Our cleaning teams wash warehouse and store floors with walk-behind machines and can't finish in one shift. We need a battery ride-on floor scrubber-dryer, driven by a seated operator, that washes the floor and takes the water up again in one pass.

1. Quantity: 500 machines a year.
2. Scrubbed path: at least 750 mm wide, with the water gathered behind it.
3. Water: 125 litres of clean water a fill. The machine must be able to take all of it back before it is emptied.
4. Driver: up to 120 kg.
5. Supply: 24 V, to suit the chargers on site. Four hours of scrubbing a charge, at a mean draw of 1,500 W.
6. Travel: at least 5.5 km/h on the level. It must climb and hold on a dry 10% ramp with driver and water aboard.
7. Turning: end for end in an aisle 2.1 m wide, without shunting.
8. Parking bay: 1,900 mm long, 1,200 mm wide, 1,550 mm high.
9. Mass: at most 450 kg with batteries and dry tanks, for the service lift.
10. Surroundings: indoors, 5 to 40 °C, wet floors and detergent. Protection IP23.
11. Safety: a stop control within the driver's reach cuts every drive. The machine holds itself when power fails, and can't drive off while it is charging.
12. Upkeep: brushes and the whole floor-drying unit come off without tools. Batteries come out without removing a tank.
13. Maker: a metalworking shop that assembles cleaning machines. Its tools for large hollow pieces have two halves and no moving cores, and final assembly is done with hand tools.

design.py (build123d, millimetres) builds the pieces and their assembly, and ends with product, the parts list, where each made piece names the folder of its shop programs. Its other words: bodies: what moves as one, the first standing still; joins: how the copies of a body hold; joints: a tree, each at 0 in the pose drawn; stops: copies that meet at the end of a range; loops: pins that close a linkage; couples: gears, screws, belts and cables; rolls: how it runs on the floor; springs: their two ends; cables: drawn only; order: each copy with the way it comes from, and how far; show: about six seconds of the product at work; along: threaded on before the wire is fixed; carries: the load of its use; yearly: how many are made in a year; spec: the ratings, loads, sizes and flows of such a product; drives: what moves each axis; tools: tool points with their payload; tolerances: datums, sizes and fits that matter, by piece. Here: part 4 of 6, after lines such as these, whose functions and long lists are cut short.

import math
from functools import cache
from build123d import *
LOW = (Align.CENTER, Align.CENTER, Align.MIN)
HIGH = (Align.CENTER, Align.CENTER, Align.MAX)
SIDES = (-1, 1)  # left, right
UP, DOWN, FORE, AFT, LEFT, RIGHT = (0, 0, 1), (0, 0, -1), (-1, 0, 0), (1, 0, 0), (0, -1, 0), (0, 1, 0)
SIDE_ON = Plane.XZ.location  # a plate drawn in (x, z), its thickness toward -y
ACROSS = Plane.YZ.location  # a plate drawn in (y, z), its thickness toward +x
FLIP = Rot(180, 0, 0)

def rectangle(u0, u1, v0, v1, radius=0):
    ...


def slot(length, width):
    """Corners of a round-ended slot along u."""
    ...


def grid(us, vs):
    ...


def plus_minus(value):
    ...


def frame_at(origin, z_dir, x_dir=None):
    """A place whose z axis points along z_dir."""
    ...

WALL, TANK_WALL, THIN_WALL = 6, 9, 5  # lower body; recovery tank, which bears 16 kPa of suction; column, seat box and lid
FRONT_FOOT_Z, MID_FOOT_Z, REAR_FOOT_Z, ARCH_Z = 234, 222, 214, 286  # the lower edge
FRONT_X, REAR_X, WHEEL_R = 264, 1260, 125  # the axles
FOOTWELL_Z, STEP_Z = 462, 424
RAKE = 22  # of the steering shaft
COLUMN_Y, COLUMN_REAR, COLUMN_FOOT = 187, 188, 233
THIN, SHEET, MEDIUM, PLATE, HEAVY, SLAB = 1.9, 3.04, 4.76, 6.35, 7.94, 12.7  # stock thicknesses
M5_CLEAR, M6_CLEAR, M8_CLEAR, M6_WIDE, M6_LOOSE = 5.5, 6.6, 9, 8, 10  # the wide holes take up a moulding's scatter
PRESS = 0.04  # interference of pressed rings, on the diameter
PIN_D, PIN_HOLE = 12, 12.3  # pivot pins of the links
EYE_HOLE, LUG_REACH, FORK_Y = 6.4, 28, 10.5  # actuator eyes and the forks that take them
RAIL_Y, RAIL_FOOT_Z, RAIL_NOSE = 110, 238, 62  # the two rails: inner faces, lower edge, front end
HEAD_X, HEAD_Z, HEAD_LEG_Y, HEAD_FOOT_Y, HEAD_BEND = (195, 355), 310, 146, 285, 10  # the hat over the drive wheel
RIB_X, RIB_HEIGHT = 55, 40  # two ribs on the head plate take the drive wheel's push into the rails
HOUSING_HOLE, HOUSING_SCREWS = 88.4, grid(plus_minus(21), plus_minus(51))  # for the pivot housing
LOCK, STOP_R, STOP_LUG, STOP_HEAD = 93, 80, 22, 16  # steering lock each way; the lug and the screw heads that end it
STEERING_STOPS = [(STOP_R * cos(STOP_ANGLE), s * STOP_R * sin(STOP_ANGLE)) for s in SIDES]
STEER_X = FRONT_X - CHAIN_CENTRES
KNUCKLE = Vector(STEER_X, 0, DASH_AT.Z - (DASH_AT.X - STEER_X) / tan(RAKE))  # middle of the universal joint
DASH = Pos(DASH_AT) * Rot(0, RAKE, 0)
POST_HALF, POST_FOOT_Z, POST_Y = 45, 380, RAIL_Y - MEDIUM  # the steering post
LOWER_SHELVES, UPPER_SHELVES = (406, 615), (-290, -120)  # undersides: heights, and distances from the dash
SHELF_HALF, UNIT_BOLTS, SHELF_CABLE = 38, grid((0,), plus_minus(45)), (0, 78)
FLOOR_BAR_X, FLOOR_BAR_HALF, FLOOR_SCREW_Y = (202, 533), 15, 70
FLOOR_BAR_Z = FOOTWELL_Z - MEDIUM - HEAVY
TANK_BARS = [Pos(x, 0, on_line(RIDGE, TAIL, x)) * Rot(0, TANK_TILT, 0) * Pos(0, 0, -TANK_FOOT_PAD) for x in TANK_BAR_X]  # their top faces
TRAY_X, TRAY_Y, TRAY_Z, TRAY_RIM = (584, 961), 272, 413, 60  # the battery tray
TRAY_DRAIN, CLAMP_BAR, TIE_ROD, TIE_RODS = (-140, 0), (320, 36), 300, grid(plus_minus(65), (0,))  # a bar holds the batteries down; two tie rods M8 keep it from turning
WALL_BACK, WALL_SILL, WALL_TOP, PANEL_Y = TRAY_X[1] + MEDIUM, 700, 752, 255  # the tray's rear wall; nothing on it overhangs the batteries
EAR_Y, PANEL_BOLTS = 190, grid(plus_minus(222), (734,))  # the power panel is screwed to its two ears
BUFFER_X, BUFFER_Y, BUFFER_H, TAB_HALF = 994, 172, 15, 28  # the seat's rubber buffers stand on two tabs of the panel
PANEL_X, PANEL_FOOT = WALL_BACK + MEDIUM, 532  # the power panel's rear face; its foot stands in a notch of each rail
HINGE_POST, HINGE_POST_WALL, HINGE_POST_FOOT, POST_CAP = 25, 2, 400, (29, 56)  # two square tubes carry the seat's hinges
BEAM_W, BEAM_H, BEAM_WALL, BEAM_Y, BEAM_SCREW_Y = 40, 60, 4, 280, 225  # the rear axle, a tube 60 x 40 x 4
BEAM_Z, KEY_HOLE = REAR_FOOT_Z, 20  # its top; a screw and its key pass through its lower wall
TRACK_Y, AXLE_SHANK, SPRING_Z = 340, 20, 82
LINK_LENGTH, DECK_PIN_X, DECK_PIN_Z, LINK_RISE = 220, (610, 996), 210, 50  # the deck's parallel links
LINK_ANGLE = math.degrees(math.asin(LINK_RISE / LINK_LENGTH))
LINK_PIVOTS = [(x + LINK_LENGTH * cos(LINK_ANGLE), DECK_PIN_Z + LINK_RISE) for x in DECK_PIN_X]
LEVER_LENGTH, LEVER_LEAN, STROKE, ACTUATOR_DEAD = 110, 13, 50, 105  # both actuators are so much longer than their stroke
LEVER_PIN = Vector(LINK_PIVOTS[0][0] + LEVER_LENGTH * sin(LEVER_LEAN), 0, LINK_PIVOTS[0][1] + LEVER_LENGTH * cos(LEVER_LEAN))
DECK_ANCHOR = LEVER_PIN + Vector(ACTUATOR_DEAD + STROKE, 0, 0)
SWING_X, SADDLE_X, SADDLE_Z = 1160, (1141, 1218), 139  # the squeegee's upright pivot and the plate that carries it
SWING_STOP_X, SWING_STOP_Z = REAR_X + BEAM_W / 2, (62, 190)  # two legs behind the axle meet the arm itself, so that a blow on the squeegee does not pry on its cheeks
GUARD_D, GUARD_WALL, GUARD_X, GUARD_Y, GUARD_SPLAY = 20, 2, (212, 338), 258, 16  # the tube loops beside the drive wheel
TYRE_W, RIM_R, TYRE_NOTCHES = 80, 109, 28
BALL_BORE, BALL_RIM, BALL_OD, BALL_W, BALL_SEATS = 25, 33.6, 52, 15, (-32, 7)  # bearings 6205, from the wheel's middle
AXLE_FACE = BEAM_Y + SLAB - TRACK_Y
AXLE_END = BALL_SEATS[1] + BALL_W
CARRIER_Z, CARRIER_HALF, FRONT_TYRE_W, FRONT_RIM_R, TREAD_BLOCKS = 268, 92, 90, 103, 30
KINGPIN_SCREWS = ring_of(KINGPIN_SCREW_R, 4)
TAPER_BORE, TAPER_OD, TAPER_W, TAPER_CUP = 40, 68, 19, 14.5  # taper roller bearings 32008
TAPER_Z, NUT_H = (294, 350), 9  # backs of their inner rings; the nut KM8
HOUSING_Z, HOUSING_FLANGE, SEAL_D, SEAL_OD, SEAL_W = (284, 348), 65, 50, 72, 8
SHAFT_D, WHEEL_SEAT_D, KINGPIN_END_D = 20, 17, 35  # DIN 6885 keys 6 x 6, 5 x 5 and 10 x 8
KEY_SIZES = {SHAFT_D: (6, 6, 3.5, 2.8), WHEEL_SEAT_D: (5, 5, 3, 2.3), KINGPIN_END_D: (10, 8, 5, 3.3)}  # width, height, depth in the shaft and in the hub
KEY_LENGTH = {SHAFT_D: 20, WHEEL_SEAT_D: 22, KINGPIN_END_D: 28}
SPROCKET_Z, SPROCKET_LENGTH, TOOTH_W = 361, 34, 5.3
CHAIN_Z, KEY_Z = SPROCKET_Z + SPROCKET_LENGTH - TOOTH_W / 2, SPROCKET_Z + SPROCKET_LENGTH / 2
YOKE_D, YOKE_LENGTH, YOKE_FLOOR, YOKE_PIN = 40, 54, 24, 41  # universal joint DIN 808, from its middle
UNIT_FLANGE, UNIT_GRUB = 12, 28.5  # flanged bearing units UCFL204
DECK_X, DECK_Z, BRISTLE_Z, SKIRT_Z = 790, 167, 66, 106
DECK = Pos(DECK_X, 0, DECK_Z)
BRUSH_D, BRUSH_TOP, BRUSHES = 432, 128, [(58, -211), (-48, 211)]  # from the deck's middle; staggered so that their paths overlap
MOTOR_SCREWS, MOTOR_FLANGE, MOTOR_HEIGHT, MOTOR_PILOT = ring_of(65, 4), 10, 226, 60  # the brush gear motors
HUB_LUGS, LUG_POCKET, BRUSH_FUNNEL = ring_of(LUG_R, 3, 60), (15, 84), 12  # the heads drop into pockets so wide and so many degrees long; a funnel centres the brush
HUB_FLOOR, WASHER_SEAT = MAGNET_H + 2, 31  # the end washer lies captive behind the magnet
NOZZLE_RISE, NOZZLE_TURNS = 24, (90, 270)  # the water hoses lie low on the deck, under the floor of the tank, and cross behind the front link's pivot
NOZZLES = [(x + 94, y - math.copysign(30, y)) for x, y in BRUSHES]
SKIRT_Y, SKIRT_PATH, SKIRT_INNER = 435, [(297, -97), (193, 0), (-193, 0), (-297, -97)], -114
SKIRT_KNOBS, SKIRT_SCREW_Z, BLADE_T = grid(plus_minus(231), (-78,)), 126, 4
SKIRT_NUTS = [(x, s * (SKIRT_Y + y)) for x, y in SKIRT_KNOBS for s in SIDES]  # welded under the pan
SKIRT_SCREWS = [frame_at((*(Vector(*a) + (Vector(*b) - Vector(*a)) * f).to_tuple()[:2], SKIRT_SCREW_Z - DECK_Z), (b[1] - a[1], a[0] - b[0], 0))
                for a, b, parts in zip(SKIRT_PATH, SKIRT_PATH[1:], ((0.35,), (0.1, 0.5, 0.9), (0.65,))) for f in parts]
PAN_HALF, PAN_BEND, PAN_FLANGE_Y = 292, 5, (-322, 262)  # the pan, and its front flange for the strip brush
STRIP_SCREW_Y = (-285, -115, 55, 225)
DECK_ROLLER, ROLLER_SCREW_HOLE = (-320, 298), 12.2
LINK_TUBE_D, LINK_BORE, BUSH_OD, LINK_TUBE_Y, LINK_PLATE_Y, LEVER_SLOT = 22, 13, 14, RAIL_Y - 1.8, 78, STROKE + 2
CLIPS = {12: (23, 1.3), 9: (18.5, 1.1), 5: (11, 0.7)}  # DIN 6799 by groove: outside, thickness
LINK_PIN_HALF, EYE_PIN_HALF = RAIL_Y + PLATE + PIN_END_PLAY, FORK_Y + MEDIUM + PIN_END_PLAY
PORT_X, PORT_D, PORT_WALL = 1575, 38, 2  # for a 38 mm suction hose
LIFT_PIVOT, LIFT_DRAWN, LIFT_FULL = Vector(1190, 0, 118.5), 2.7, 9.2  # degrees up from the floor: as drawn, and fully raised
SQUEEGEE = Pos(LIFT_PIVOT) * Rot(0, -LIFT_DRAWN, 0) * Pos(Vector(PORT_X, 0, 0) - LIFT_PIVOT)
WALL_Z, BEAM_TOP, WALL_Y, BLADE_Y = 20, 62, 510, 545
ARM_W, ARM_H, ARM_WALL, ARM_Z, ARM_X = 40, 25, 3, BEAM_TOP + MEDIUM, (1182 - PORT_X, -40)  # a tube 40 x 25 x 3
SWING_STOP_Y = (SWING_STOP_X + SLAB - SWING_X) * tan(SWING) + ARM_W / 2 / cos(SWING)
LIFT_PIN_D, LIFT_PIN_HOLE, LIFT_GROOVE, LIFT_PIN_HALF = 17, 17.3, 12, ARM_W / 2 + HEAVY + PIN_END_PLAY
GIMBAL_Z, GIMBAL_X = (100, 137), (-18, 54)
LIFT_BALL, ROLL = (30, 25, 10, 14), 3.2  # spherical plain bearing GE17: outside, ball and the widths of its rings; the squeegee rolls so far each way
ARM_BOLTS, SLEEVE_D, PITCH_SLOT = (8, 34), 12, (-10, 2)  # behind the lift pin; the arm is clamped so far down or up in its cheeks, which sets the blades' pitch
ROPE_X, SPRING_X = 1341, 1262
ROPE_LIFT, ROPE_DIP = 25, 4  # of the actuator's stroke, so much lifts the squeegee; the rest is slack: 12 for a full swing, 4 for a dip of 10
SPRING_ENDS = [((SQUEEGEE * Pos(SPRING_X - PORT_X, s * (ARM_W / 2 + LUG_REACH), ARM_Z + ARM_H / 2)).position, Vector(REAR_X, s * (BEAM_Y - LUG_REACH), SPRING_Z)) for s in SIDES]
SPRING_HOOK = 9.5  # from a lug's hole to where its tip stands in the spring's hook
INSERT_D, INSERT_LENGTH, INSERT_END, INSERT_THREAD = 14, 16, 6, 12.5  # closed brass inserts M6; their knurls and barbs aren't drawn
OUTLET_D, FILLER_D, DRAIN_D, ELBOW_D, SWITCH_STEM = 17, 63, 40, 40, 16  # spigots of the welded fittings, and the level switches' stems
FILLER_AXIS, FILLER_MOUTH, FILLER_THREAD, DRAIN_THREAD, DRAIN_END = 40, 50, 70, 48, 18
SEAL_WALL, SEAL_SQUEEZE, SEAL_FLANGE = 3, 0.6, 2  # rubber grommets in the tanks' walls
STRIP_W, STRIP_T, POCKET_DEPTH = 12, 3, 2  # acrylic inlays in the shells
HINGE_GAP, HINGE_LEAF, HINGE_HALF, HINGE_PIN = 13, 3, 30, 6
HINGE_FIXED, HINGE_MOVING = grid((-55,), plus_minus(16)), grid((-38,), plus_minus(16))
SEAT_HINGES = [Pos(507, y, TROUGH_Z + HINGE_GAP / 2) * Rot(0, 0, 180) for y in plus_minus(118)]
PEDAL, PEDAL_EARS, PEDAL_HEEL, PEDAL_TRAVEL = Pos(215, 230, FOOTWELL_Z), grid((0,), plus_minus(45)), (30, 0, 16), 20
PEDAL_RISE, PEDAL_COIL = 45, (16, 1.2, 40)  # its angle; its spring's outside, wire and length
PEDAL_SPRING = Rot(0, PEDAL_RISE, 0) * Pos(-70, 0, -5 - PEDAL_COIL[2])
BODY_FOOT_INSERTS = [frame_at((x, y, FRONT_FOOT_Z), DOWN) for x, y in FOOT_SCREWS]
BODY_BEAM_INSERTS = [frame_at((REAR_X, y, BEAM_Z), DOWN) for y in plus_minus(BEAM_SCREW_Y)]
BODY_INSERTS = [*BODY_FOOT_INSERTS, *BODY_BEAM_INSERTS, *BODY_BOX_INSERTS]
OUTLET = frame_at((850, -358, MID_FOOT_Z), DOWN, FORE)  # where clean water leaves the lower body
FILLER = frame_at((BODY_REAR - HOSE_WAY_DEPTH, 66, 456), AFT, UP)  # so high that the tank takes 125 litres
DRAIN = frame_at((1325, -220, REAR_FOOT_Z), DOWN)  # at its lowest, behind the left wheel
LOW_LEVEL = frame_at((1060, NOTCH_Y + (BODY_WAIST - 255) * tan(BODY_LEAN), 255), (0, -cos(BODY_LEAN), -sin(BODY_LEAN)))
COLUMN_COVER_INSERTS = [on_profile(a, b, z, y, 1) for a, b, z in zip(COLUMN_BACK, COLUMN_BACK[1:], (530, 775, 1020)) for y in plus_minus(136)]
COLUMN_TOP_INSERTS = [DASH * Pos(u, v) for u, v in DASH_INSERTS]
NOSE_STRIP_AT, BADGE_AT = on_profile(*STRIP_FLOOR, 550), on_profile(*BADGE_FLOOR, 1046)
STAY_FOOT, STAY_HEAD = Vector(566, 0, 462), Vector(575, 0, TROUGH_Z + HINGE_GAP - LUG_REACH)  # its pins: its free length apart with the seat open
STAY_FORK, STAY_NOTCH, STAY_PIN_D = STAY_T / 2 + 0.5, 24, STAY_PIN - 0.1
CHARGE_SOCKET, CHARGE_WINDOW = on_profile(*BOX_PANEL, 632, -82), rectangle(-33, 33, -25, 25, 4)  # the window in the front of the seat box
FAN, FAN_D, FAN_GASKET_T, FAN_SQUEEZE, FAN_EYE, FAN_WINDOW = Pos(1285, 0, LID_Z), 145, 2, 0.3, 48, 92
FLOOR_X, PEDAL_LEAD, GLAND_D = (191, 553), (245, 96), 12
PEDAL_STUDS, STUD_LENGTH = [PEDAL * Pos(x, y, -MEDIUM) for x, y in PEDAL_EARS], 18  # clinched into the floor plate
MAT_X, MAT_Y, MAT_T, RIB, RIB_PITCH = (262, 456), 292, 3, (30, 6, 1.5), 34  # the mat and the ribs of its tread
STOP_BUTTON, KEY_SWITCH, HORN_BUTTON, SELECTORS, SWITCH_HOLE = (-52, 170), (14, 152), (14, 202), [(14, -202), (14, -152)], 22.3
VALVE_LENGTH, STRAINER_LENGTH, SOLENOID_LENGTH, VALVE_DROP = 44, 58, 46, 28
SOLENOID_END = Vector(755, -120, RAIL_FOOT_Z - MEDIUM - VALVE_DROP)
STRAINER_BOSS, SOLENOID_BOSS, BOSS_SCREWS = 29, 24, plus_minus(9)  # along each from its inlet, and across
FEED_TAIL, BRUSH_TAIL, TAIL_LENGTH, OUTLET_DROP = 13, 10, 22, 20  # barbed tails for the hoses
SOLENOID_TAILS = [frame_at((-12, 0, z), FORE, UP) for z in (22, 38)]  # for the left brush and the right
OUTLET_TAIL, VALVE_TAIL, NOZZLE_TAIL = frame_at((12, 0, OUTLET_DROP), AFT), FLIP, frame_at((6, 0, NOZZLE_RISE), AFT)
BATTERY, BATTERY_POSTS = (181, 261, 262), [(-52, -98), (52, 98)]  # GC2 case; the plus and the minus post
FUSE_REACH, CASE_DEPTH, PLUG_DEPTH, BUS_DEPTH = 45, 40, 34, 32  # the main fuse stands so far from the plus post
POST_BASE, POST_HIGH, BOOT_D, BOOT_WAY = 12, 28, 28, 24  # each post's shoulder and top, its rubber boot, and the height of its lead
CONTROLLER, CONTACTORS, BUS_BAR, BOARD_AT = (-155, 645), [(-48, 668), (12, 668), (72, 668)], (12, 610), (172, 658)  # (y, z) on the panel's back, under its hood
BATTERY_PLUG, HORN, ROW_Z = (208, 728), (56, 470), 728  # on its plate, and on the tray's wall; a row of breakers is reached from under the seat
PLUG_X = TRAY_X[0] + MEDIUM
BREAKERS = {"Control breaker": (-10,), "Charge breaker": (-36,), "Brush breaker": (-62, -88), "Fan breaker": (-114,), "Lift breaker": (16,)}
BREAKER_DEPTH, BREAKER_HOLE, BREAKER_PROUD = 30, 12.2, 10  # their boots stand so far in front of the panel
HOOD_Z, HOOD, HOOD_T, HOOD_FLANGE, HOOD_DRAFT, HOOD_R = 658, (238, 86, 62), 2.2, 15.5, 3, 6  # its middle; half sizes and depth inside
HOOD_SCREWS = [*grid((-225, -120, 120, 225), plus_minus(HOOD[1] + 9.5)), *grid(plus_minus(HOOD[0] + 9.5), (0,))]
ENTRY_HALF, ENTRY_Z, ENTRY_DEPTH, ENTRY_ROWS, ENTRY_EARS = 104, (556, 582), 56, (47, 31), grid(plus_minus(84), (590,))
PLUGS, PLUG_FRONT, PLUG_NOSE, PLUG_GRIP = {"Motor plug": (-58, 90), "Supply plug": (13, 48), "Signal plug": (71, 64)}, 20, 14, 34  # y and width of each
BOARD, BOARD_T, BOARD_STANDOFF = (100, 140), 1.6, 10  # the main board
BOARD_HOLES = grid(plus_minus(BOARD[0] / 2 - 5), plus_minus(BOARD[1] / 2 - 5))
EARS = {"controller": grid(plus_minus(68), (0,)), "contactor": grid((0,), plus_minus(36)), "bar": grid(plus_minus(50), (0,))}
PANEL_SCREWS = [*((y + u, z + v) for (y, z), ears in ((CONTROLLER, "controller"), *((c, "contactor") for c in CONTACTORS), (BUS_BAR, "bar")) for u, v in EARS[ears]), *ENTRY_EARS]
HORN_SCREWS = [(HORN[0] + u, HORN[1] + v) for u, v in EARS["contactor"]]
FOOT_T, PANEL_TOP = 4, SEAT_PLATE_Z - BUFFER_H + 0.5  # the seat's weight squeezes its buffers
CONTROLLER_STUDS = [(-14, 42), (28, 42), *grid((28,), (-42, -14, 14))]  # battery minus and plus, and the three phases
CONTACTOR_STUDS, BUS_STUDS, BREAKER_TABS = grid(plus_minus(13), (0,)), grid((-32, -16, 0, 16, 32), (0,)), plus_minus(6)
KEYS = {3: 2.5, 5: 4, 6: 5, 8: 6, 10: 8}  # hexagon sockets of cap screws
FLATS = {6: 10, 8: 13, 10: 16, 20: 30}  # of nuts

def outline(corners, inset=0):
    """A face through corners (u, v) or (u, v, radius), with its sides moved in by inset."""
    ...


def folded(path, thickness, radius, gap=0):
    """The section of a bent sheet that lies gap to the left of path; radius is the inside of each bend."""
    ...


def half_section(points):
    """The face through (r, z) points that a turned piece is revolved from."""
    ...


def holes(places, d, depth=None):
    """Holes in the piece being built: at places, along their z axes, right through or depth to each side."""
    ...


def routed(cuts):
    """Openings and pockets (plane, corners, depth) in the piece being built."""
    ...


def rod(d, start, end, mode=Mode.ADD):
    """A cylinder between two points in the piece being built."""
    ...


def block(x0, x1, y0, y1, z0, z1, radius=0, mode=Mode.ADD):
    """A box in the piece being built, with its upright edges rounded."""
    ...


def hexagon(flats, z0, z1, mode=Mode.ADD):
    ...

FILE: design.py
# ---------------------------------------------------------------- batteries and power panel
@cache
def make_power_panel():
    """Drawn in (y, z); its two tabs are bent back, and it lifts out with all that it carries."""
    bend = PANEL_TOP - 2 * MEDIUM
    with BuildPart() as panel:
        block(-PANEL_Y, PANEL_Y, PANEL_FOOT, bend, 0, MEDIUM, 8)
        for y in plus_minus(BUFFER_Y):
            extrude(Plane.YZ.offset(y) * folded([(bend, 0), (PANEL_TOP, 0), (PANEL_TOP, BUFFER_X + 17 - WALL_BACK)], MEDIUM, MEDIUM), amount=TAB_HALF, both=True)
            holes([frame_at((y, PANEL_TOP, BUFFER_X - WALL_BACK), RIGHT)], 6, 6)
        holes([*PANEL_SCREWS, *((u, HOOD_Z + v) for u, v in HOOD_SCREWS)], 5, 5)
        holes([(BOARD_AT[0] + u, BOARD_AT[1] + v) for u, v in BOARD_HOLES], 3, 5)
        holes(PANEL_BOLTS, 6, 5)
        holes(grid(sum(BREAKERS.values(), ()), (ROW_Z,)), BREAKER_HOLE, 5)
    return panel.part


def hood_room(grow):
    """The room under the hood, grown all round."""
    plan = rectangle(-HOOD[0], HOOD[0], -HOOD[1], HOOD[1], 16)
    with BuildPart() as room:
        extrude(outline(plan, -grow), amount=HOOD[2] + grow, taper=HOOD_DRAFT)
        fillet(room.edges().group_by(Axis.Z)[-1], HOOD_R + grow)
    return room.part


def hood_flange(thickness):
    with BuildPart() as flat:
        block(*plus_minus(HOOD[0] + HOOD_FLANGE), *plus_minus(HOOD[1] + HOOD_FLANGE), 0, thickness)
        holes(HOOD_SCREWS, M5_CLEAR)
    return flat.part


HOOD_NOTCH = (Plane((0, -HOOD[1] - HOOD_FLANGE, 0), (1, 0, 0), (0, -1, 0)), rectangle(-ENTRY_HALF - 0.3, ENTRY_HALF + 0.3, -20, ENTRY_DEPTH - FAN_GASKET_T + FAN_SQUEEZE + 0.3, 6), HOOD_FLANGE + 8)


@cache
def make_panel_hood():
    """z = 0 is the face of its flange; its notch slides over the socket block."""
    with BuildPart() as hood:
        add([hood_flange(HOOD_T), hood_room(HOOD_T)])
        add(hood_room(0), mode=Mode.SUBTRACT)
        routed([HOOD_NOTCH])
    return hood.part


@cache
def make_hood_gasket():
    with BuildPart() as gasket:
        add(hood_flange(FAN_GASKET_T))
        block(-HOOD[0], HOOD[0], -HOOD[1], HOOD[1], 0, FAN_GASKET_T, mode=Mode.SUBTRACT)
        block(-ENTRY_HALF, ENTRY_HALF, -2 * HOOD[1], 0, 0, FAN_GASKET_T, mode=Mode.SUBTRACT)
    return gasket.part


def plug_nose(width, play=0):
    """The section of a plug's nose, about y = 0 and out from the panel; one corner is cut off as its key."""
    half, front, rear = width / 2 - 2, PLUG_FRONT + 3, ENTRY_DEPTH - 3
    return outline([(-half, front + 6), (6 - half, front), (half, front, 2), (half, rear, 2), (-half, rear, 2)], -play)


@cache
def make_socket_block():
    """Drawn in (y, z), on the panel's back."""
    # Its contacts aren't drawn
    low, high = ENTRY_Z
    with BuildPart() as entry:
        extrude(Plane.XZ.offset(-high) * outline([(-ENTRY_HALF, 0), (ENTRY_HALF, 0), (ENTRY_HALF, ENTRY_DEPTH, 6), (-ENTRY_HALF, ENTRY_DEPTH, 6)]), amount=high - low, dir=(0, -1, 0))
        for y, z in ENTRY_EARS:
            block(y - 7, y + 7, high - 5, z + 7, 0, FOOT_T, 3)
        holes(ENTRY_EARS, M5_CLEAR)
        for y, width in PLUGS.values():
            extrude(Pos(y, low) * SIDE_ON * plug_nose(width, 0.1), amount=PLUG_NOSE + 0.2, dir=(0, 1, 0), mode=Mode.SUBTRACT)
            block(y - 6, y + 6, low + 5.8, low + PLUG_NOSE, ENTRY_DEPTH - 4, ENTRY_DEPTH, mode=Mode.SUBTRACT)  # a window for its latch
    return entry.part


@cache
def make_panel_plug(width):
    """z = 0 is the panel's back, and the nose points along +y."""
    rear = ENTRY_DEPTH - 3
    with BuildPart() as plug:
        extrude(SIDE_ON * outline(rectangle(-width / 2, width / 2, PLUG_FRONT, ENTRY_DEPTH, 4)), amount=PLUG_GRIP, dir=(0, -1, 0))
        extrude(SIDE_ON * plug_nose(width), amount=PLUG_NOSE, dir=(0, 1, 0))
        extrude(Plane.YZ * outline([(6, rear), (6, rear + 0.8), (12, rear)]), amount=5, both=True)  # the latch's barb
        block(-8, 8, -22, -6, ENTRY_DEPTH, ENTRY_DEPTH + 3, 2)  # and its thumb pad
    return plug.part


@cache
def make_clamp_bar():
    with BuildPart() as bar:
        block(*plus_minus(CLAMP_BAR[0] / 2), *plus_minus(CLAMP_BAR[1] / 2), 0, HEAVY, 8)
        holes(TIE_RODS, M8_CLEAR)
    return bar.part


@cache
def make_tie_rod():
    with BuildPart() as tie:
        Cylinder(4, TIE_ROD, align=HIGH)
    return tie.part


@cache
def make_battery():
    x, y, z = BATTERY
    with BuildPart() as battery:
        block(2 - x / 2, x / 2 - 2, 2 - y / 2, y / 2 - 2, 0, z - 22, 6)
        block(-x / 2, x / 2, -y / 2, y / 2, z - 22, z, 8)
        for u, v in BATTERY_POSTS:
            rod(22, (u, v, z), (u, v, z + POST_BASE))
            rod(8, (u, v, z), (u, v, z + POST_HIGH))
        for v in (-80, 0, 80):
            rod(32, (0, v, z), (0, v, z + 14))
    return battery.part


@cache
def make_terminal_boot():
    """z = 0 is the battery's top; it grips the end of the post, and its sleeve points along +x."""
    r = BOOT_D / 2
    with BuildPart() as boot:
        revolve(half_section([(r - 2.3, 2), (r, 2), (r, POST_HIGH + 6, 5), (0, POST_HIGH + 6), (0, POST_HIGH), (3.9, POST_HIGH), (3.9, POST_HIGH - 3.5), (r - 2.3, POST_HIGH - 3.5)]), Axis.Z)
        rod(16, (r - 2, 0, BOOT_WAY), (30, 0, BOOT_WAY))
        rod(10.5, (6, 0, BOOT_WAY), (30, 0, BOOT_WAY), Mode.SUBTRACT)
        block(0, r, -11.3, 11.3, 0, POST_BASE + 3.3, mode=Mode.SUBTRACT)  # it is open under the sleeve, for a lug or the fuse's strap
    return boot.part


def panel_part(size, ears, studs, stud_d=6):
    """A case on a foot with two screw holes, and its terminal studs."""
    (w, h, deep), (u, v) = size, EARS[ears][1]
    with BuildPart() as part:
        block(*plus_minus(max(u + 7, 14)), *plus_minus(max(v + 7, 14)), 0, FOOT_T, 4)
        block(-w / 2, w / 2, -h / 2, h / 2, 0, deep, 5)
        for x, y in studs:
            rod(stud_d, (x, y, deep), (x, y, deep + 14))
        holes(EARS[ears], M5_CLEAR)
    return part.part


@cache
def make_traction_controller():
    return panel_part((116, 120, CASE_DEPTH), "controller", CONTROLLER_STUDS)


@cache
def make_contactor():
    return panel_part((48, 54, CASE_DEPTH), "contactor", CONTACTOR_STUDS)


@cache
def make_main_contactor():
    return panel_part((60, 58, CASE_DEPTH), "contactor", CONTACTOR_STUDS, 8)


@cache
def make_fuse_holder():
    """z = 0 lies on the battery's post; the fuse and its capped stud stand toward -y."""
    with BuildPart() as holder:
        block(-11, 11, -FUSE_REACH - 11, 11, 0, 3, 11)
        rod(22, (0, -FUSE_REACH, 3), (0, -FUSE_REACH, 18))
        rod(18, (0, -FUSE_REACH, 18), (0, -FUSE_REACH, 36))
        holes([(0, 0)], 8.4)
    return holder.part


@cache
def make_breaker():
    """z = 0 is the panel's back; its bushing and reset button point down."""
    with BuildPart() as breaker:
        block(-11, 11, -8, 8, 0, BREAKER_DEPTH, 2)
        rod(12, (0, 0, 0), (0, 0, -MEDIUM - 4))
        rod(6, (0, 0, 0), (0, 0, 2.5 - MEDIUM - BREAKER_PROUD))
        for u in BREAKER_TABS:
            rod(5, (u, 0, BREAKER_DEPTH), (u, 0, BREAKER_DEPTH + 10))
    return breaker.part


@cache
def make_breaker_boot():
    with BuildPart() as boot:
        hexagon(16, 0, 4)
        revolve(half_section([(0, 4), (7.5, 4), (7, BREAKER_PROUD, 3), (0, BREAKER_PROUD)]), Axis.Z)
        rod(12, (0, 0, 0), (0, 0, 5), Mode.SUBTRACT)
        rod(8, (0, 0, 0), (0, 0, BREAKER_PROUD - 1.5), Mode.SUBTRACT)
    return boot.part


@cache
def make_bus_bar():
    return panel_part((84, 22, BUS_DEPTH), "bar", BUS_STUDS)


@cache
def make_battery_plug():
    return panel_part((84, 40, PLUG_DEPTH), "bar", [])


@cache
def make_horn():
    with BuildPart() as horn:
        block(-12, 12, -43, 43, 0, FOOT_T, 6)
        revolve(half_section([(0, 0), (27, 0), (27, 28, 4), (6, 28), (6, 24), (0, 24)]), Axis.Z)
        holes(EARS["contactor"], M5_CLEAR)
    return horn.part


@cache
def make_main_board():
    with BuildPart() as board:
        Box(*BOARD, BOARD_T, align=LOW)
        holes(BOARD_HOLES, 3.2)
    return board.part


@cache
def make_charge_socket():
    with BuildPart() as socket:
        extrude(outline(CHARGE_WINDOW), amount=-46)
        extrude(outline(CHARGE_WINDOW, -3), amount=1.5)
        extrude(Pos(0, 0, 1.5) * outline(CHARGE_WINDOW, 2), amount=-30, mode=Mode.SUBTRACT)
        block(-8, 8, -18, 18, -30, -14, 2)
        rod(5, (-18, 0, -30), (-18, 0, -20))  # the plunger of its pilot switch
        for s in SIDES:  # a barb on each side snaps behind the wall
            extrude(Plane.YZ * outline([(s * 24, -THIN_WALL - 0.3), (s * 25.8, -THIN_WALL - 0.3), (s * 25, -THIN_WALL - 6), (s * 24, -THIN_WALL - 6)]), amount=10, both=True)
    return socket.part


@cache
def make_small_gland():
    with BuildPart() as gland:
        revolve(half_section([(0, -8), (GLAND_D / 2, -8), (GLAND_D / 2, 5.5), (8.35, 5.5), (8.35, 22, 5), (0, 22)]), Axis.Z)
        hexagon(15, 0, 3.5)
        holes([(0, 0)], 6.5)
    return gland.part


@cache
def make_seat_buffer():
    # Its steel stud is drawn in one with the rubber
    with BuildPart() as buffer:
        revolve(half_section([(0, -8), (3, -8), (3, 0), (15, 0), (15, BUFFER_H, 2), (0, BUFFER_H)]), Axis.Z)
    return buffer.part


# ---------------------------------------------------------------- standard parts
@cache
def make_cap_screw(d, length):
    head = {3: 5.5, 6: 10, 8: 13, 10: 16}[d]
    with BuildPart() as screw:
        revolve(half_section([(0, -length), (0.4 * d, -length), (d / 2, 0.1 * d - length), (d / 2, 0), (head / 2, 0), (head / 2, 0.9 * d), (0.45 * head, d), (0, d)]), Axis.Z)
        hexagon(KEYS[d], 0.45 * d, d, Mode.SUBTRACT)
    return screw.part


@cache
def make_washer_screw(length):
    """M6, with a captive washer; z = 0 is the washer's underside."""
    with BuildPart() as screw:
        add(Pos(0, 0, 1.6) * make_cap_screw(6, length))
        Cylinder(9, 1.6, align=LOW)
    return screw.part


@cache
def make_button_screw(d, length):
    head, high = {5: 9.5, 6: 10.5}[d], 0.55 * d
    with BuildPart() as screw:
        revolve(half_section([(0, -length), (0.4 * d, -length), (d / 2, 0.1 * d - length), (d / 2, 0), (head / 2, 0), (head / 2, 0.3 * high), (0.3 * head, high, d / 2), (0, high)]), Axis.Z)
        hexagon(KEYS[d] - 1, 0.4 * high, high, Mode.SUBTRACT)
    return screw.part


@cache
def make_set_screw(d, length):
    with BuildPart() as screw:
        revolve(half_section([(0, -length), (0.4 * d, -length), (d / 2, 0.1 * d - length), (d / 2, 0), (0, 0)]), Axis.Z)
        hexagon(d / 2, -2.3, 0, Mode.SUBTRACT)
    return screw.part


@cache
def make_shoulder_screw(length):
    """Its 12 mm shoulder stands on z = 0, its M10 thread points down."""
    with BuildPart() as screw:
        revolve(half_section([(0, -16), (4.1, -16), (5, -15.1), (5, 0), (PIN_D / 2, 0), (PIN_D / 2, length + 0.2), (9, length + 0.2), (9, length + 8.2), (0, length + 8.2)]), Axis.Z)
        hexagon(6, length + 3.3, length + 9, Mode.SUBTRACT)
    return screw.part


def ring(bore, outside, thickness):
    with BuildPart() as part:
        Cylinder(outside / 2, thickness, align=LOW)
        holes([(0, 0)], bore)
    return part.part


@cache
def make_end_washer():
    return ring(8.4, 30, 1.5)


@cache
def make_wheel_bearing_inner_ring():
    return ring(BALL_BORE, BALL_RIM, BALL_W)


@cache
def make_wheel_bearing_outer_ring():
    return ring(BALL_RIM + 0.1, BALL_OD, BALL_W)


@cache
def make_nut(d, high, collar=0):
    """collar is the height over a nylon insert."""
    with BuildPart() as nut:
        hexagon(FLATS[d], 0, high)
        if collar:
            rod(0.93 * FLATS[d], (0, 0, high), (0, 0, collar))
        holes([(0, 0)], d)
    return nut.part


@cache
def make_e_clip(groove):
    """Its mouth opens toward -x."""
    outside, thickness = CLIPS[groove]
    with BuildPart() as clip:
        Cylinder(outside / 2, thickness, align=LOW)
        holes([(0, 0)], groove)
        block(-outside, 0, -0.42 * groove, 0.42 * groove, 0, thickness, mode=Mode.SUBTRACT)
    return clip.part


@cache
def make_flanged_bush():
    # It is sold 0.1 over its seat and closes up when pressed in; drawn as fitted
    with BuildPart() as bush:
        revolve(half_section([(PIN_D / 2 + 0.02, -11), (6.5, -11), (BUSH_OD / 2, -10.2), (BUSH_OD / 2, 0), (10, 0), (10, 1), (PIN_D / 2 + 0.02, 1)]), Axis.Z)
    return bush.part


@cache
def make_parallel_key(d):
    with BuildPart() as key:
        extrude(outline(slot(KEY_LENGTH[d], KEY_SIZES[d][0])), amount=KEY_SIZES[d][1])
    return key.part


@cache
def make_spring_pin():
    # It is sold 0.4 over its hole; drawn as fitted, without its slit
    with BuildPart() as pin:
        Cylinder(3, YOKE_D)
        holes([(0, 0)], 3.6)
    return pin.part


@cache
def make_insert():
    r = INSERT_D / 2 + PRESS
    with BuildPart() as insert:
        revolve(half_section([(0, 0), (r, 0), (r, -INSERT_LENGTH, INSERT_END), (0, -INSERT_LENGTH)]), Axis.Z)
        holes([(0, 0)], 6, INSERT_THREAD)
    return insert.part


@cache
def make_standoff():
    with BuildPart() as standoff:
        hexagon(5.5, 0, BOARD_STANDOFF)
        rod(3, (0, 0, -4.5), (0, 0, 0))
        holes([(0, 0, BOARD_STANDOFF)], 3, 7)
    return standoff.part


@cache
def make_clinch_stud():
    with BuildPart() as stud:
        revolve(half_section([(0, 0), (3, 0), (3, STUD_LENGTH - 0.6), (2.4, STUD_LENGTH), (0, STUD_LENGTH)]), Axis.Z)
    return stud.part


@cache
def make_star_knob(d, stud):
    """DIN 6336; without a stud it has a threaded bush."""
    size, neck, high = {6: (32, 10, 21), 8: (40, 13, 26)}[d]
    with BuildPart() as knob:
        with BuildSketch(Plane.XY.offset(neck)) as star:
            Circle(size / 2)
            with PolarLocations(0.56 * size, 7):
                Circle(0.15 * size, mode=Mode.SUBTRACT)
            fillet(star.vertices(), 0.06 * size)
        extrude(amount=high - neck)
        fillet(knob.edges().group_by(Axis.Z)[-1], 0.04 * size)
        rod(d + 6, (0, 0, 0), (0, 0, neck))
        if stud:
            rod(d, (0, 0, -stud), (0, 0, 0))
        else:
            holes([(0, 0)], d, 16)
    return knob.part


# ================================================================ ASSEMBLY
# ---------------------------------------------------------------- where each copy stands, in the order of assembly
PLACES, BODIES, JOINS, ORDER = {}, {"frame": []}, [], []


def put(piece, places, on="frame"):
    """Notes copies of a piece on one body (or on a body each), and gives their names."""
    places, before = [places] if isinstance(places, Location) else list(places), PLACES.setdefault(piece, [])
    names = [f"{piece}-{len(before) + k + 1}" for k in range(len(places))]
    before.extend(places)
    for name, body in zip(names, [on] * len(names) if isinstance(on, str) else on):
        BODIES.setdefault(body, []).append(name)
    return names


def step(steps, names, way=UP, travel=60):
    """One step of the order: way is a direction to come from, or a list of moves from the place outward."""
    moves = {"path": [[round(c, 3) for c in move] for move in way]} if isinstance(way, list) else {"from": [round(c, 5) for c in way], "travel": travel}
    steps.append({"put": list(names), **(moves if steps else {})})


def join(kind, names, others):
    """Joins each of names to each of others."""
    JOINS.extend([name, other, kind] for name in names for other in others)


def fit(steps, piece, places, way=None, travel=60, on="frame", **joins):
    """Places copies and puts them in, each along its own z axis unless a way is given."""
    names, ways = put(piece, places, on), {}
    if way:
        step(steps, names, way, travel)
    for name, at in zip(names, PLACES[piece][-len(names):]) if not way else ():
        ways.setdefault(tuple(round(c, 5) + 0 for c in Plane(at).z_dir), []).append(name)
    for own, alike in ways.items():
        step(steps, alike, own, travel)
    for kind, others in joins.items():
        join(kind, names, others)
    return names


def aside(steps, name):
    """The steps of a group that is built aside."""
    steps.append({"group": name, "steps": []})
    return steps[-1]["steps"]


def bring(steps, name, way=UP, travel=300):
    step(steps, [f"@{name}"], way, travel)


def lifted(places, by):
    return [at * Pos(0, 0, by) for at in places]


def spread(at, points, z=0):
    return [at * Pos(u, v, z) for u, v in points]


def pair(y, thickness, at=Location()):
    """Places of two plates side on, with their inner faces at -y and +y."""
    return [at * Pos(0, -y, 0) * SIDE_ON, at * Pos(0, y + thickness, 0) * SIDE_ON]


def outward(at, y):
    """Two places y to each side, pointing away from each other."""
    return [at * frame_at((0, s * y, 0), (0, s, 0)) for s in SIDES]


def pinned(steps, piece, at, half, groove, on="frame", clips_from=UP):
    """A pin across the machine, and its two E-clips."""
    fit(steps, piece, at * SIDE_ON, LEFT, 2 * half + 20, on)
    fit(steps, f"E-clip {groove}", [frame_at(end.position, Plane(end).z_dir, clips_from) for end in outward(at, half + 0.05)], clips_from, 20, on)


def bushes(steps, tubes, places, on):
    for tube, ends in zip(tubes, places):
        fit(steps, "Flanged bush", ends, travel=20, on=on, press=[tube])


def inserts(steps, shell, places, on="frame"):
    fit(steps, "Insert", places, travel=20, on=on, press=shell)


def sealed(steps, shell, piece, at, stem, travel):
    """A fitting that is pushed through a grommet in a tank's wall."""
    grommet = fit(steps, f"Tank grommet {stem}", at, travel=15, press=shell)
    return fit(steps, piece, at * Pos(0, 0, SEAL_FLANGE), travel=travel, press=grommet)


def end_screw(steps, at, on):
    fit(steps, "End washer", at, travel=40, on=on)
    fit(steps, locked("Cap screw M8x16"), at * Pos(0, 0, 1.5), travel=40, on=on)


def keyed(steps, d, at, on, way=None):
    fit(steps, f"Parallel key {KEY_SIZES[d][0]}", at * Plane((d / 2 - KEY_SIZES[d][2], 0, 0), UP, AFT).location, way, 15, on)


def hose_clamps(steps, fittings, tails, d, on="frame"):
    """An ear clamp on each hose's end, behind the barb of its tail."""
    for fitting, at in zip(fittings, tails):
        fit(steps, f"Hose clamp {d}", at * Pos(0, 0, 5), travel=TAIL_LENGTH, on=on, clamp=[fitting])


def locked(screw):
    """The machine shakes: screws from M6 up carry a patch of thread lock."""
    return f"{screw}, thread lock"


# The frame is welded in a jig, with fillet welds
KINGPIN = Pos(FRONT_X, 0, 0)
head_plate = fit(ORDER, "Head plate", KINGPIN * Pos(0, 0, HEAD_Z), UP)
fit(ORDER, "Guard", [Pos(sum(GUARD_X) / 2, s * GUARD_Y, FRONT_FOOT_Z - HEAVY) * Rot(0, 0, 90 - 90 * s) for s in SIDES], DOWN, weld=head_plate)
rails = fit(ORDER, "Rail", pair(RAIL_Y, PLATE), UP, 200, weld=head_plate)
fit(ORDER, "Head rib", [KINGPIN * Pos(x - HEAVY / 2, 0, HEAD_Z + RIB_HEIGHT / 2) * ACROSS for x in plus_minus(RIB_X)], UP, 150, weld=head_plate + rails)
beam = fit(ORDER, "Axle beam", Pos(REAR_X, 0, BEAM_Z - BEAM_H / 2), DOWN, 200, weld=rails)
axle_plates = fit(ORDER, "Axle plate", outward(Pos(REAR_X, 0, WHEEL_R), BEAM_Y)[1] * Rot(0, 0, 180), RIGHT, weld=beam) + fit(ORDER, "Axle plate", Pos(REAR_X, -BEAM_Y, WHEEL_R) * SIDE_ON, LEFT, weld=beam)
for s, plate in zip(SIDES[::-1], axle_plates):
    fit(ORDER, "Lug", Pos(REAR_X, s * BEAM_Y, SPRING_Z - MEDIUM / 2) * Rot(0, 0, -90 * s), (0, -s, 0), weld=[plate])
saddle = fit(ORDER, "Saddle", Pos(SWING_X, 0, SADDLE_Z), DOWN, weld=rails)
swing_stops = fit(ORDER, "Swing stop", [Pos(SWING_STOP_X + SLAB, -SWING_STOP_Y, 0) * Rot(0, 0, 180) * ACROSS, Pos(SWING_STOP_X, SWING_STOP_Y, 0) * ACROSS], DOWN, 80, weld=beam)
fit(ORDER, "Valve bracket", Pos(SOLENOID_END + (0, 0, VALVE_DROP)), DOWN, weld=rails[:1])
steps = aside(ORDER, "bulkhead")
bulkhead = fit(steps, "Bulkhead", Pos(DECK_ANCHOR + (LUG_REACH, 0, 0)) * ACROSS, AFT)
fit(steps, "Lug", pair(FORK_Y, MEDIUM, Pos(DECK_ANCHOR + (LUG_REACH, 0, 0)) * Rot(0, 180, 0)), FORE, weld=bulkhead)
bring(ORDER, "bulkhead")
join("weld", bulkhead, rails)
steps = aside(ORDER, "hanger")
hanger = fit(steps, "Tank bar", TANK_BARS[1], UP)
fit(steps, "Lug", pair(FORK_Y, MEDIUM, TANK_BARS[1] * Pos(0, 0, -HEAVY) * Rot(0, 90, 0)), DOWN, weld=hanger)
bring(ORDER, "hanger")
join("weld", hanger, rails)
fit(ORDER, "Tank bar", TANK_BARS[0], UP, weld=rails)
steps = aside(ORDER, "post")
posts = fit(steps, "Post plate", pair(POST_Y, MEDIUM)[0], UP)
LOWER_UNITS, UPPER_UNITS = [Pos(STEER_X, 0, z + SLAB) for z in LOWER_SHELVES], [DASH * Pos(0, 0, s + SLAB) for s in UPPER_SHELVES]
shelves = fit(steps, "Bearing shelf", lifted(LOWER_UNITS + UPPER_UNITS, -SLAB), RIGHT, weld=posts)
posts += fit(steps, "Post plate", pair(POST_Y, MEDIUM)[1], RIGHT, weld=shelves)
fit(steps, "Dash bracket", DASH * Pos(0, 0, -PLATE), weld=posts)
bring(ORDER, "post")
JOINS.extend([post, rail, "weld"] for post, rail in zip(posts, rails))
fit(ORDER, "Floor bar", [Pos(x, 0, FLOOR_BAR_Z) for x in FLOOR_BAR_X], UP, weld=rails)
tray_wall = fit(ORDER, "Tray wall", Pos(TRAY_X[1], 0, 0) * ACROSS, [(-2, 0, 0), (0, 0, 200)], weld=rails)
TRAY, steps = Pos(sum(TRAY_X) / 2, 0, TRAY_Z), aside(ORDER, "tray")
tray = fit(steps, "Battery tray", TRAY * FLIP)
fit(steps, "Nut M8", spread(TRAY * FLIP, TIE_RODS), travel=20, weld=tray)
bring(ORDER, "tray", [(0, 0, 60), (-60, 0, 0), (0, 0, 340)])
join("weld", tray, rails + tray_wall)
fit(ORDER, "Stay post", pair(STAY_FORK, MEDIUM, Pos(STAY_FOOT)), UP, weld=tray)
for s, rail, hinge in zip(SIDES, rails, SEAT_HINGES):
    hinge_post = fit(ORDER, "Hinge post", Pos(TRAY_X[0] - HINGE_POST / 2, s * (RAIL_Y + PLATE + HINGE_POST / 2), HINGE_POST_FOOT), (0, s, 0), 200, weld=[rail, *tray])
    fit(ORDER, "Post cap", hinge * Pos(HINGE_FIXED[0][0], 0, -HINGE_GAP / 2 - THIN_WALL - SLAB), UP, weld=hinge_post)
PLUG_AT = Pos(PLUG_X, *BATTERY_PLUG) * ACROSS
fit(ORDER, "Plug plate", PLUG_AT * Pos(0, 0, -MEDIUM), AFT, weld=hinge_post)

# Battery plug and horn
fit(ORDER, "Battery plug", PLUG_AT)
fit(ORDER, "Button screw M5x8", spread(PLUG_AT, EARS["bar"], FOOT_T), travel=50)
fit(ORDER, "Horn", Pos(WALL_BACK, *HORN) * ACROSS, [(70, 0, 0), (0, 0, 360)])
fit(ORDER, "Button screw M5x8", [Pos(WALL_BACK + FOOT_T, y, z) * ACROSS for y, z in HORN_SCREWS], [(75, 0, 0), (0, 0, 360)])

# Rear wheels
for side, at in zip(("left wheel", "right wheel"), outward(Pos(REAR_X, 0, WHEEL_R), TRACK_Y)):
    axle = fit(ORDER, "Stub axle", at, travel=80)
    fit(ORDER, "Lock nut M20", at * Pos(0, 0, AXLE_FACE - SLAB) * FLIP, travel=40)
    steps = aside(ORDER, side)
    centre = put("Wheel centre", at, side)
    step(steps, centre + put("Rear tyre", at, side))
    for k, seat in enumerate(BALL_SEATS):
        inner, outer = put("Wheel bearing inner ring", at * Pos(0, 0, seat)), put("Wheel bearing outer ring", at * Pos(0, 0, seat), side)
        step(steps, inner + outer, Plane(at).z_dir * (2 * k - 1), 50)
        join("press", outer, centre)
        if k == 0:
            fit(steps, "Bearing spacer", at * Pos(0, 0, seat + BALL_W), travel=60)
    bring(ORDER, side, Plane(at).z_dir, 100)
    end_screw(ORDER, at * Pos(0, 0, AXLE_END), "frame")
    fit(ORDER, "Hub cap", at * Pos(0, 0, TYRE_W / 2 - 3), travel=20, on=side, press=centre)

# Bearing units and lower steering shaft
for units, body in ((LOWER_UNITS, "lower shaft"), (UPPER_UNITS, "steering wheel")):
    for at in units:
        step(ORDER, put("Bearing unit", at) + put("Bearing unit ring", at * Rot(0, 0, 180), body), FORE if body == "lower shaft" else -Plane(at).x_dir, 100)
        fit(ORDER, locked("Cap screw M10x25"), spread(at, UNIT_BOLTS, UNIT_FLANGE), travel=25)
steps = aside(ORDER, "lower shaft")
LOWER_END, UPPER_END = Pos(KNUCKLE) * Rot(180, 0, 0), Pos(KNUCKLE) * Rot(0, RAKE, 0)
fit(steps, "Lower shaft", LOWER_END * Pos(0, 0, YOKE_FLOOR), on="lower shaft")
keyed(steps, SHAFT_D, Pos(STEER_X, 0, KEY_Z), "lower shaft")
fit(steps, "Small sprocket", Pos(STEER_X, 0, SPROCKET_Z), DOWN, 40, on="lower shaft")
fit(steps, locked("Set screw M6x6"), Pos(STEER_X + SHAFT_D / 2 + 2.5 + 6, 0, KEY_Z) * ACROSS, travel=20, on="lower shaft")
end_screw(steps, Pos(STEER_X, 0, SPROCKET_Z) * FLIP, "lower shaft")
bring(ORDER, "lower shaft", DOWN, 360)

# Pivot and drive wheel
steps = aside(ORDER, "pivot")
housing = fit(steps, "Pivot housing", KINGPIN * Pos(0, 0, HEAD_Z - HEAVY))
CONES = [KINGPIN * Pos(0, 0, TAPER_Z[0] + TAPER_W) * FLIP, KINGPIN * Pos(0, 0, TAPER_Z[1] - TAPER_W)]
fit(steps, "Pivot bearing cup", CONES, travel=40, press=housing)
lower_cone = fit(steps, "Pivot bearing cone", CONES[0], travel=40, on="steering")
fit(steps, "Pivot seal", KINGPIN * Pos(0, 0, HOUSING_Z[0]), DOWN, 20, press=housing)
bring(ORDER, "pivot", DOWN, 100)
fit(ORDER, locked("Cap screw M8x16"), spread(KINGPIN, HOUSING_SCREWS, HEAD_Z), travel=180)
steering_stops = fit(ORDER, locked("Cap screw M10x16"), [at * FLIP for at in spread(KINGPIN, STEERING_STOPS, HEAD_Z - HEAVY)], travel=25)
fit(ORDER, "Thin nut M10", spread(KINGPIN, STEERING_STOPS, HEAD_Z), travel=150)
fit(ORDER, "Steering switch", KINGPIN * Pos(STOP_R, 0, HEAD_Z), travel=60)
kingpin = fit(ORDER, "Kingpin", KINGPIN * Pos(0, 0, CARRIER_Z), DOWN, 200, "steering", press=lower_cone)
fit(ORDER, "Pivot bearing cone", CONES[1], travel=140, on="steering", press=kingpin)
fit(ORDER, "Bearing nut", KINGPIN * Pos(0, 0, TAPER_Z[1]), travel=125, on="steering")
keyed(ORDER, KINGPIN_END_D, KINGPIN * Pos(0, 0, KEY_Z), "steering", [(15, 0, 0), (0, 0, 120)])
fit(ORDER, "Chain wheel", KINGPIN * Pos(0, 0, SPROCKET_Z), [(0, 0, 36), (70, 0, 0), (0, 0, 90)], on="steering")
fit(ORDER, locked("Set screw M6x8"), KINGPIN * Pos(KINGPIN_END_D / 2 + 3 + 8, 0, KEY_Z) * ACROSS, [(100, 0, 0), (0, 0, 120)], on="steering")
FRONT_AXLE = Pos(FRONT_X, 0, WHEEL_R)
step(ORDER, put("Drive unit", FRONT_AXLE, "steering") + put("Brake cap", FRONT_AXLE * Pos(0, -160, 0) * SIDE_ON, "steering") + put("Drive tyre", FRONT_AXLE * SIDE_ON, "drive wheel"), DOWN, 100)
fit(ORDER, locked("Cap screw M8x25"), spread(KINGPIN, KINGPIN_SCREWS, CARRIER_Z + 12), travel=220, on="steering")

# Chain and upper shaft
ORDER.append({"put": put("Chain", Pos(STEER_X, 0, CHAIN_Z)), "in_place": "opened"})
yokes = put("Lower yoke", LOWER_END, "lower shaft") + put("Upper yoke", UPPER_END, "steering wheel")
step(ORDER, yokes + put("Joint cross", Pos(KNUCKLE), "joint cross"), [(0, 0, 32), (-120, 0, 0)])
fit(ORDER, "Upper shaft", UPPER_END * Pos(0, 0, YOKE_FLOOR), travel=400, on="steering wheel")
for end, yoke_name, units, body in ((LOWER_END, yokes[0], LOWER_UNITS, "lower shaft"), (UPPER_END, yokes[1], UPPER_UNITS, "steering wheel")):
    fit(ORDER, "Spring pin", end * frame_at((0, 0, YOKE_PIN), FORE), travel=80, on=body, press=[yoke_name])
    fit(ORDER, locked("Set screw M6x6"), [at * frame_at((-SHAFT_D / 2 - 6, 0, UNIT_GRUB), FORE) for at in units], travel=60, on=body)

# Deck actuator and links
DECK_ACTUATOR = frame_at(DECK_ANCHOR, FORE, UP)
step(ORDER, put("Deck actuator", DECK_ACTUATOR, "deck actuator") + put("Deck actuator rod", DECK_ACTUATOR * Pos(0, 0, ACTUATOR_DEAD + STROKE), "deck rod"), [(-10, 0, 0), (0, 0, -250)])
pinned(ORDER, "Eye pin", Pos(DECK_ANCHOR), EYE_PIN_HALF, 5, clips_from=DOWN)
for (x, z), body in zip(LINK_PIVOTS, ("front link", "rear link")):
    pivot, steps = Pos(x, 0, z), aside(ORDER, body)
    middle = pivot * Rot(0, -LINK_ANGLE, 0) * Pos(-LINK_LENGTH / 2, 0, 0)
    ends = [pivot, middle * Pos(-LINK_LENGTH / 2, 0, 0)]
    tubes = fit(steps, "Link tube", ends[0] * SIDE_ON, UP, on=body)
    if body == "front link":
        for at, way in zip(pair(FORK_Y, MEDIUM, pivot * Rot(0, LEVER_LEAN, 0)), (LEFT, RIGHT)):
            fit(steps, "Lift lever", at, way, 110, body, weld=tubes)
    plates = [fit(steps, "Link plate", at, way, 50, body, weld=tubes)[0] for at, way in zip(pair(LINK_PLATE_Y, PLATE, middle), (LEFT, RIGHT))]
    tubes += fit(steps, "Link tube", ends[1] * SIDE_ON, LEFT, 230, body, weld=plates)
    bushes(steps, tubes, [outward(end, LINK_TUBE_Y) for end in ends], body)
    bring(ORDER, body, DOWN if body == "front link" else [(-150, 0, 0), (0, 0, -200)], 200)
    pinned(ORDER, "Link pin", pivot, LINK_PIN_HALF, 9, clips_from=FORE)

pinned(ORDER, "Eye pin", Pos(LEVER_PIN), EYE_PIN_HALF, 5, "deck rod", FORE)

# Squeegee arm, its gimbal and its actuator
GIMBAL, LIFT = Pos(SWING_X, 0, LIFT_PIVOT.Z), Pos(LIFT_PIVOT)
steps = aside(ORDER, "gimbal")
gimbal = fit(steps, "Gimbal block", GIMBAL, on="gimbal")
bushes(steps, gimbal, [[Pos(SWING_X, 0, GIMBAL_Z[1]), Pos(SWING_X, 0, GIMBAL_Z[0]) * FLIP]], "gimbal")
race = put("Lift ball race", LIFT * SIDE_ON, "gimbal")
step(steps, race + put("Lift ball", LIFT * SIDE_ON, "lift ball"), LEFT, 35)
join("press", race, gimbal)
fit(steps, "Ball spacer", outward(LIFT, LIFT_BALL[3] / 2 + 0.05), travel=20, on="squeegee")
bring(ORDER, "gimbal", DOWN, 60)
fit(ORDER, locked("Shoulder screw 40"), Pos(SWING_X, 0, SADDLE_Z) * FLIP)
steps = aside(ORDER, "arm")
arm = fit(steps, "Squeegee arm", SQUEEGEE * Pos(ARM_X[0], 0, ARM_Z + ARM_H / 2), on="squeegee")
RAISED = Plane(SQUEEGEE).z_dir
fit(steps, "Squeegee mount", SQUEEGEE * Pos(0, 0, BEAM_TOP), -RAISED, on="squeegee", weld=arm)
ARM_BOLT_AT = [SQUEEGEE * Pos(LIFT_PIVOT.X - PORT_X + x, 0, ARM_Z + ARM_H / 2) * SIDE_ON for x in ARM_BOLTS]
fit(steps, "Arm sleeve", lifted(ARM_BOLT_AT, -ARM_W / 2), on="squeegee", weld=arm)
for s in SIDES:
    fit(steps, "Lug", SQUEEGEE * Pos(SPRING_X - PORT_X, s * ARM_W / 2, ARM_Z + (ARM_H - MEDIUM) / 2) * Rot(0, 0, 90 * s), (0, s, 0), on="squeegee", weld=arm)
ROPE_LUG = SQUEEGEE * Pos(ROPE_X - PORT_X, 0, ARM_Z + ARM_H)
fit(steps, "Lug", ROPE_LUG * Rot(0, -90, 0) * Pos(0, MEDIUM / 2, 0) * SIDE_ON, RAISED, on="squeegee", weld=arm)
cheeks = [fit(steps, "Arm cheek", at, way, on="squeegee")[0] for at, way in zip(pair(ARM_W / 2, HEAVY, SQUEEGEE * Pos(LIFT_PIVOT - (PORT_X, 0, 0))), (LEFT, RIGHT))]
fit(steps, "Cap screw M8x70", lifted(ARM_BOLT_AT, ARM_W / 2 + HEAVY), travel=80, on="squeegee")
fit(steps, "Lock nut M8", [at * FLIP for at in lifted(ARM_BOLT_AT, -ARM_W / 2 - HEAVY)], travel=20, on="squeegee")
bring(ORDER, "arm", DOWN, 80)
pinned(ORDER, "Lift pin", LIFT, LIFT_PIN_HALF, LIFT_GROOVE, "squeegee", FORE)
for near, far in SPRING_ENDS:
    fit(ORDER, "Centring spring", frame_at(near + (far - near).normalized() * SPRING_HOOK, far - near), DOWN)
HANGER = (TANK_BARS[1] * Pos(0, 0, -HEAVY - LUG_REACH)).position
ROPE_DRAWN = round(ROPE_LIFT * (1 - LIFT_DRAWN / LIFT_FULL), 1)  # the rod is out by so much
ROD_EYE = HANGER - (0, 0, ACTUATOR_DEAD + STROKE + ROPE_DRAWN)
step(ORDER, put("Squeegee actuator", frame_at(HANGER, DOWN, AFT), "squeegee actuator") + put("Squeegee actuator rod", frame_at(ROD_EYE, DOWN, AFT), "squeegee rod"), AFT, 150)
pinned(ORDER, "Eye pin", Pos(HANGER), EYE_PIN_HALF, 5, clips_from=AFT)

# Water valves
SOLENOID = frame_at(SOLENOID_END, RIGHT, FORE) * Pos(0, 0, -SOLENOID_LENGTH)
STRAINER = SOLENOID * Pos(0, 0, -STRAINER_LENGTH)
VALVE, steps = STRAINER * Pos(0, 0, -VALVE_LENGTH), aside(ORDER, "valves")
valve, _, solenoid = (fit(steps, piece, at, travel=15) for piece, at in (("Shut-off valve", VALVE), ("Strainer", STRAINER), ("Solenoid valve", SOLENOID)))
hose_clamps(steps, valve, [VALVE * VALVE_TAIL], FEED_TAIL)
hose_clamps(steps, 2 * solenoid, [SOLENOID * at for at in SOLENOID_TAILS], BRUSH_TAIL)
bring(ORDER, "valves", DOWN, 60)
fit(ORDER, "Button screw M5x12", [at * frame_at((x, VALVE_DROP + MEDIUM, boss), RIGHT) for at, boss in ((STRAINER, STRAINER_BOSS), (SOLENOID, SOLENOID_BOSS)) for x in BOSS_SCREWS], travel=20)

# Brush deck
steps = aside(ORDER, "deck")
pan = fit(steps, "Deck pan", DECK, on="deck")
fit(steps, "Deck bracket", [at for x in DECK_PIN_X for at in pair(RAIL_Y, PLATE, Pos(x, 0, DECK_PIN_Z))], UP, on="deck", weld=pan)
fit(steps, "Nut M8", [at * FLIP for at in spread(DECK, SKIRT_NUTS, -MEDIUM)], travel=20, on="deck", weld=pan)
NOZZLE_AT = [at * Rot(0, 0, turn) for at, turn in zip(spread(DECK, NOZZLES), NOZZLE_TURNS)]
hose_clamps(steps, fit(steps, "Hose tail", NOZZLE_AT, travel=20, on="deck"), [at * NOZZLE_TAIL for at in NOZZLE_AT], BRUSH_TAIL, "deck")
fit(steps, "Thin nut M10", [at * FLIP for at in lifted(NOZZLE_AT, -MEDIUM)], travel=20, on="deck")
STRIP_AT = DECK * Pos(MEDIUM - PAN_HALF, 0, SKIRT_SCREW_Z - DECK_Z)
fit(steps, "Strip brush", STRIP_AT, DOWN, on="deck")
fit(steps, "Button screw M5x12", [STRIP_AT * frame_at((-MEDIUM, y, 0), FORE) for y in STRIP_SCREW_Y], travel=20, on="deck")
ROLLER_AT = DECK * Pos(*DECK_ROLLER, -MEDIUM) * FLIP
fit(steps, "Deck roller", ROLLER_AT * Pos(0, 0, 0.7), on="deck roller")
fit(steps, locked("Shoulder screw 40"), ROLLER_AT, travel=70, on="deck")
fit(steps, "Thin nut M10", DECK * Pos(*DECK_ROLLER), travel=20, on="deck")
BRUSH_BODIES, brush_hubs = ("left brush", "right brush"), []
for (x, y), body in zip(BRUSHES, BRUSH_BODIES):
    at = DECK * Pos(x, y) * Rot(0, 0, 180 * (y > 0))
    hub = at * Pos(0, 0, BRUSH_TOP - DECK_Z)
    step(steps, put("Brush motor", at, "deck") + put("Brush motor shaft", at, body), UP, 60)
    fit(steps, locked("Cap screw M8x25"), spread(at, MOTOR_SCREWS, MOTOR_FLANGE), travel=30, on="deck")
    fit(steps, "Lock nut M8", [under * FLIP for under in spread(at, MOTOR_SCREWS, -MEDIUM)], travel=20, on="deck")
    brush_hubs += [(hub, fit(steps, "Brush hub", hub, DOWN, 40, body))]
    end_screw(steps, hub * Pos(0, 0, HUB_FLOOR) * FLIP, body)
    fit(steps, "Ring magnet", hub, DOWN, 20, body, glue=brush_hubs[-1][1])
    fit(steps, locked("Cap screw M8x12"), [lug * FLIP for lug in spread(hub, HUB_LUGS)], travel=20, on=body)
bring(ORDER, "deck", DOWN, 260)
for x in DECK_PIN_X:
    pinned(ORDER, "Link pin", Pos(x, 0, DECK_PIN_Z), LINK_PIN_HALF, 9, "deck", FORE)
for k, ((hub, _), body) in enumerate(zip(brush_hubs, BRUSH_BODIES)):
    fit(ORDER, "Disc brush", hub * Rot(0, 0, SIDES[k] * (LUG_POCKET[1] / 2 + 1)), DOWN, 30, body, magnet=[f"Ring magnet-{k + 1}"])
for s, side in zip(SIDES, ("left skirt", "right skirt")):
    at, steps = DECK * Rot(0, 0, 90 - 90 * s) * Pos(0, SKIRT_Y, 0), aside(ORDER, side)
    fit(steps, "Skirt carrier", at * Pos(0, 0, THIN), on="deck")
    fit(steps, "Skirt blade", at, DOWN, 110, "deck")
    fit(steps, "Skirt strip", at, (0, -s, 0), 110, "deck")
    fit(steps, "Button screw M5x12", [at * screw for screw in SKIRT_SCREWS], travel=20, on="deck")
    bring(ORDER, side, (0, s, 0), 150)
    fit(ORDER, "Star knob M8x16", spread(at, SKIRT_KNOBS, THIN), travel=25, on="deck")

# Lower body, with its plumbing; filler, outlet and drain are hot-plate welded to it
steps = aside(ORDER, "body")
lower_body = fit(steps, "Lower body", Pos())
inserts(steps, lower_body, BODY_INSERTS)
fit(steps, "Filler neck", FILLER, travel=20, weld=lower_body)
fit(steps, "Filler cap", FILLER * Pos(FILLER_MOUTH, 0, FILLER_AXIS) * ACROSS, travel=20)
fit(steps, "Drain neck", DRAIN, travel=20, weld=lower_body)
fit(steps, "Drain cap", DRAIN * Pos(0, 0, DRAIN_END), travel=20)
sealed(steps, lower_body, "Level switch", LOW_LEVEL, SWITCH_STEM, 70)
hose_clamps(steps, fit(steps, "Outlet elbow", OUTLET, travel=20, weld=lower_body), [OUTLET * OUTLET_TAIL], FEED_TAIL)
bring(ORDER, "body", UP, 1050)
fit(ORDER, locked("Washer screw M6x20"), lifted(BODY_FOOT_INSERTS, HEAVY), travel=25)
fit(ORDER, locked("Washer screw M6x16"), lifted(BODY_BEAM_INSERTS, BEAM_WALL), travel=80)

# Footwell
steps = aside(ORDER, "floor")
floor = fit(steps, "Floor plate", Pos(0, 0, FOOTWELL_Z))
fit(steps, "Clinch stud", PEDAL_STUDS, DOWN, 25, press=floor)
fit(steps, "Small gland", Pos(*PEDAL_LEAD, FOOTWELL_Z - MEDIUM) * FLIP, travel=15)
bring(ORDER, "floor", [(0, 0, 95), (0, -760, 0)])
fit(ORDER, locked("Button screw M6x12"), [Pos(FLOOR_BAR_X[1], y, FOOTWELL_Z) for y in plus_minus(FLOOR_SCREW_Y)], travel=20)
fit(ORDER, "Tread mat", Pos(sum(MAT_X) / 2, 0, FOOTWELL_Z), UP, 20, glue=floor)
PEDAL_HINGE = PEDAL * Pos(PEDAL_HEEL)
step(ORDER, put("Pedal base", PEDAL) + put("Pedal spring", PEDAL_HINGE * PEDAL_SPRING) + put("Pedal", PEDAL_HINGE * Rot(0, PEDAL_RISE, 0), "pedal"), UP, 20)
fit(ORDER, "Lock nut M6", lifted(PEDAL_STUDS, MEDIUM + 4), travel=20)
fit(ORDER, "Floor plug", spread(KINGPIN, KINGPIN_SCREWS, FOOTWELL_Z), travel=20, press=floor)

# Column, dash and steering wheel
steps = aside(ORDER, "column")
column = fit(steps, "Column", Pos())
inserts(steps, column, COLUMN_COVER_INSERTS + COLUMN_TOP_INSERTS)
fit(steps, "Nose strip", NOSE_STRIP_AT * Pos(0, 0, -POCKET_DEPTH), travel=10, press=column)
fit(steps, "Nose plate", BADGE_AT * Pos(0, 0, -POCKET_DEPTH), travel=10, press=column)
bring(ORDER, "column", FORE, 400)
fit(ORDER, "Column cover", Pos(COLUMN_REAR, 0, FOOTWELL_Z), [(20, 0, 4), (60, 0, 20)])
fit(ORDER, locked("Button screw M6x12"), [*lifted(COLUMN_COVER_INSERTS, THIN), *(Pos(FLOOR_BAR_X[0], y, FOOTWELL_Z + THIN) for y in plus_minus(FLOOR_SCREW_Y))], travel=20)
steps, DASH_TOP = aside(ORDER, "dash"), DASH * Pos(0, 0, SHEET)
dash = fit(steps, "Dash", DASH)
SWITCHES = dict(zip(("stop button", "key", "horn button", "mode selector", "direction selector"), spread(DASH_TOP, (STOP_BUTTON, KEY_SWITCH, HORN_BUTTON, *SELECTORS))))
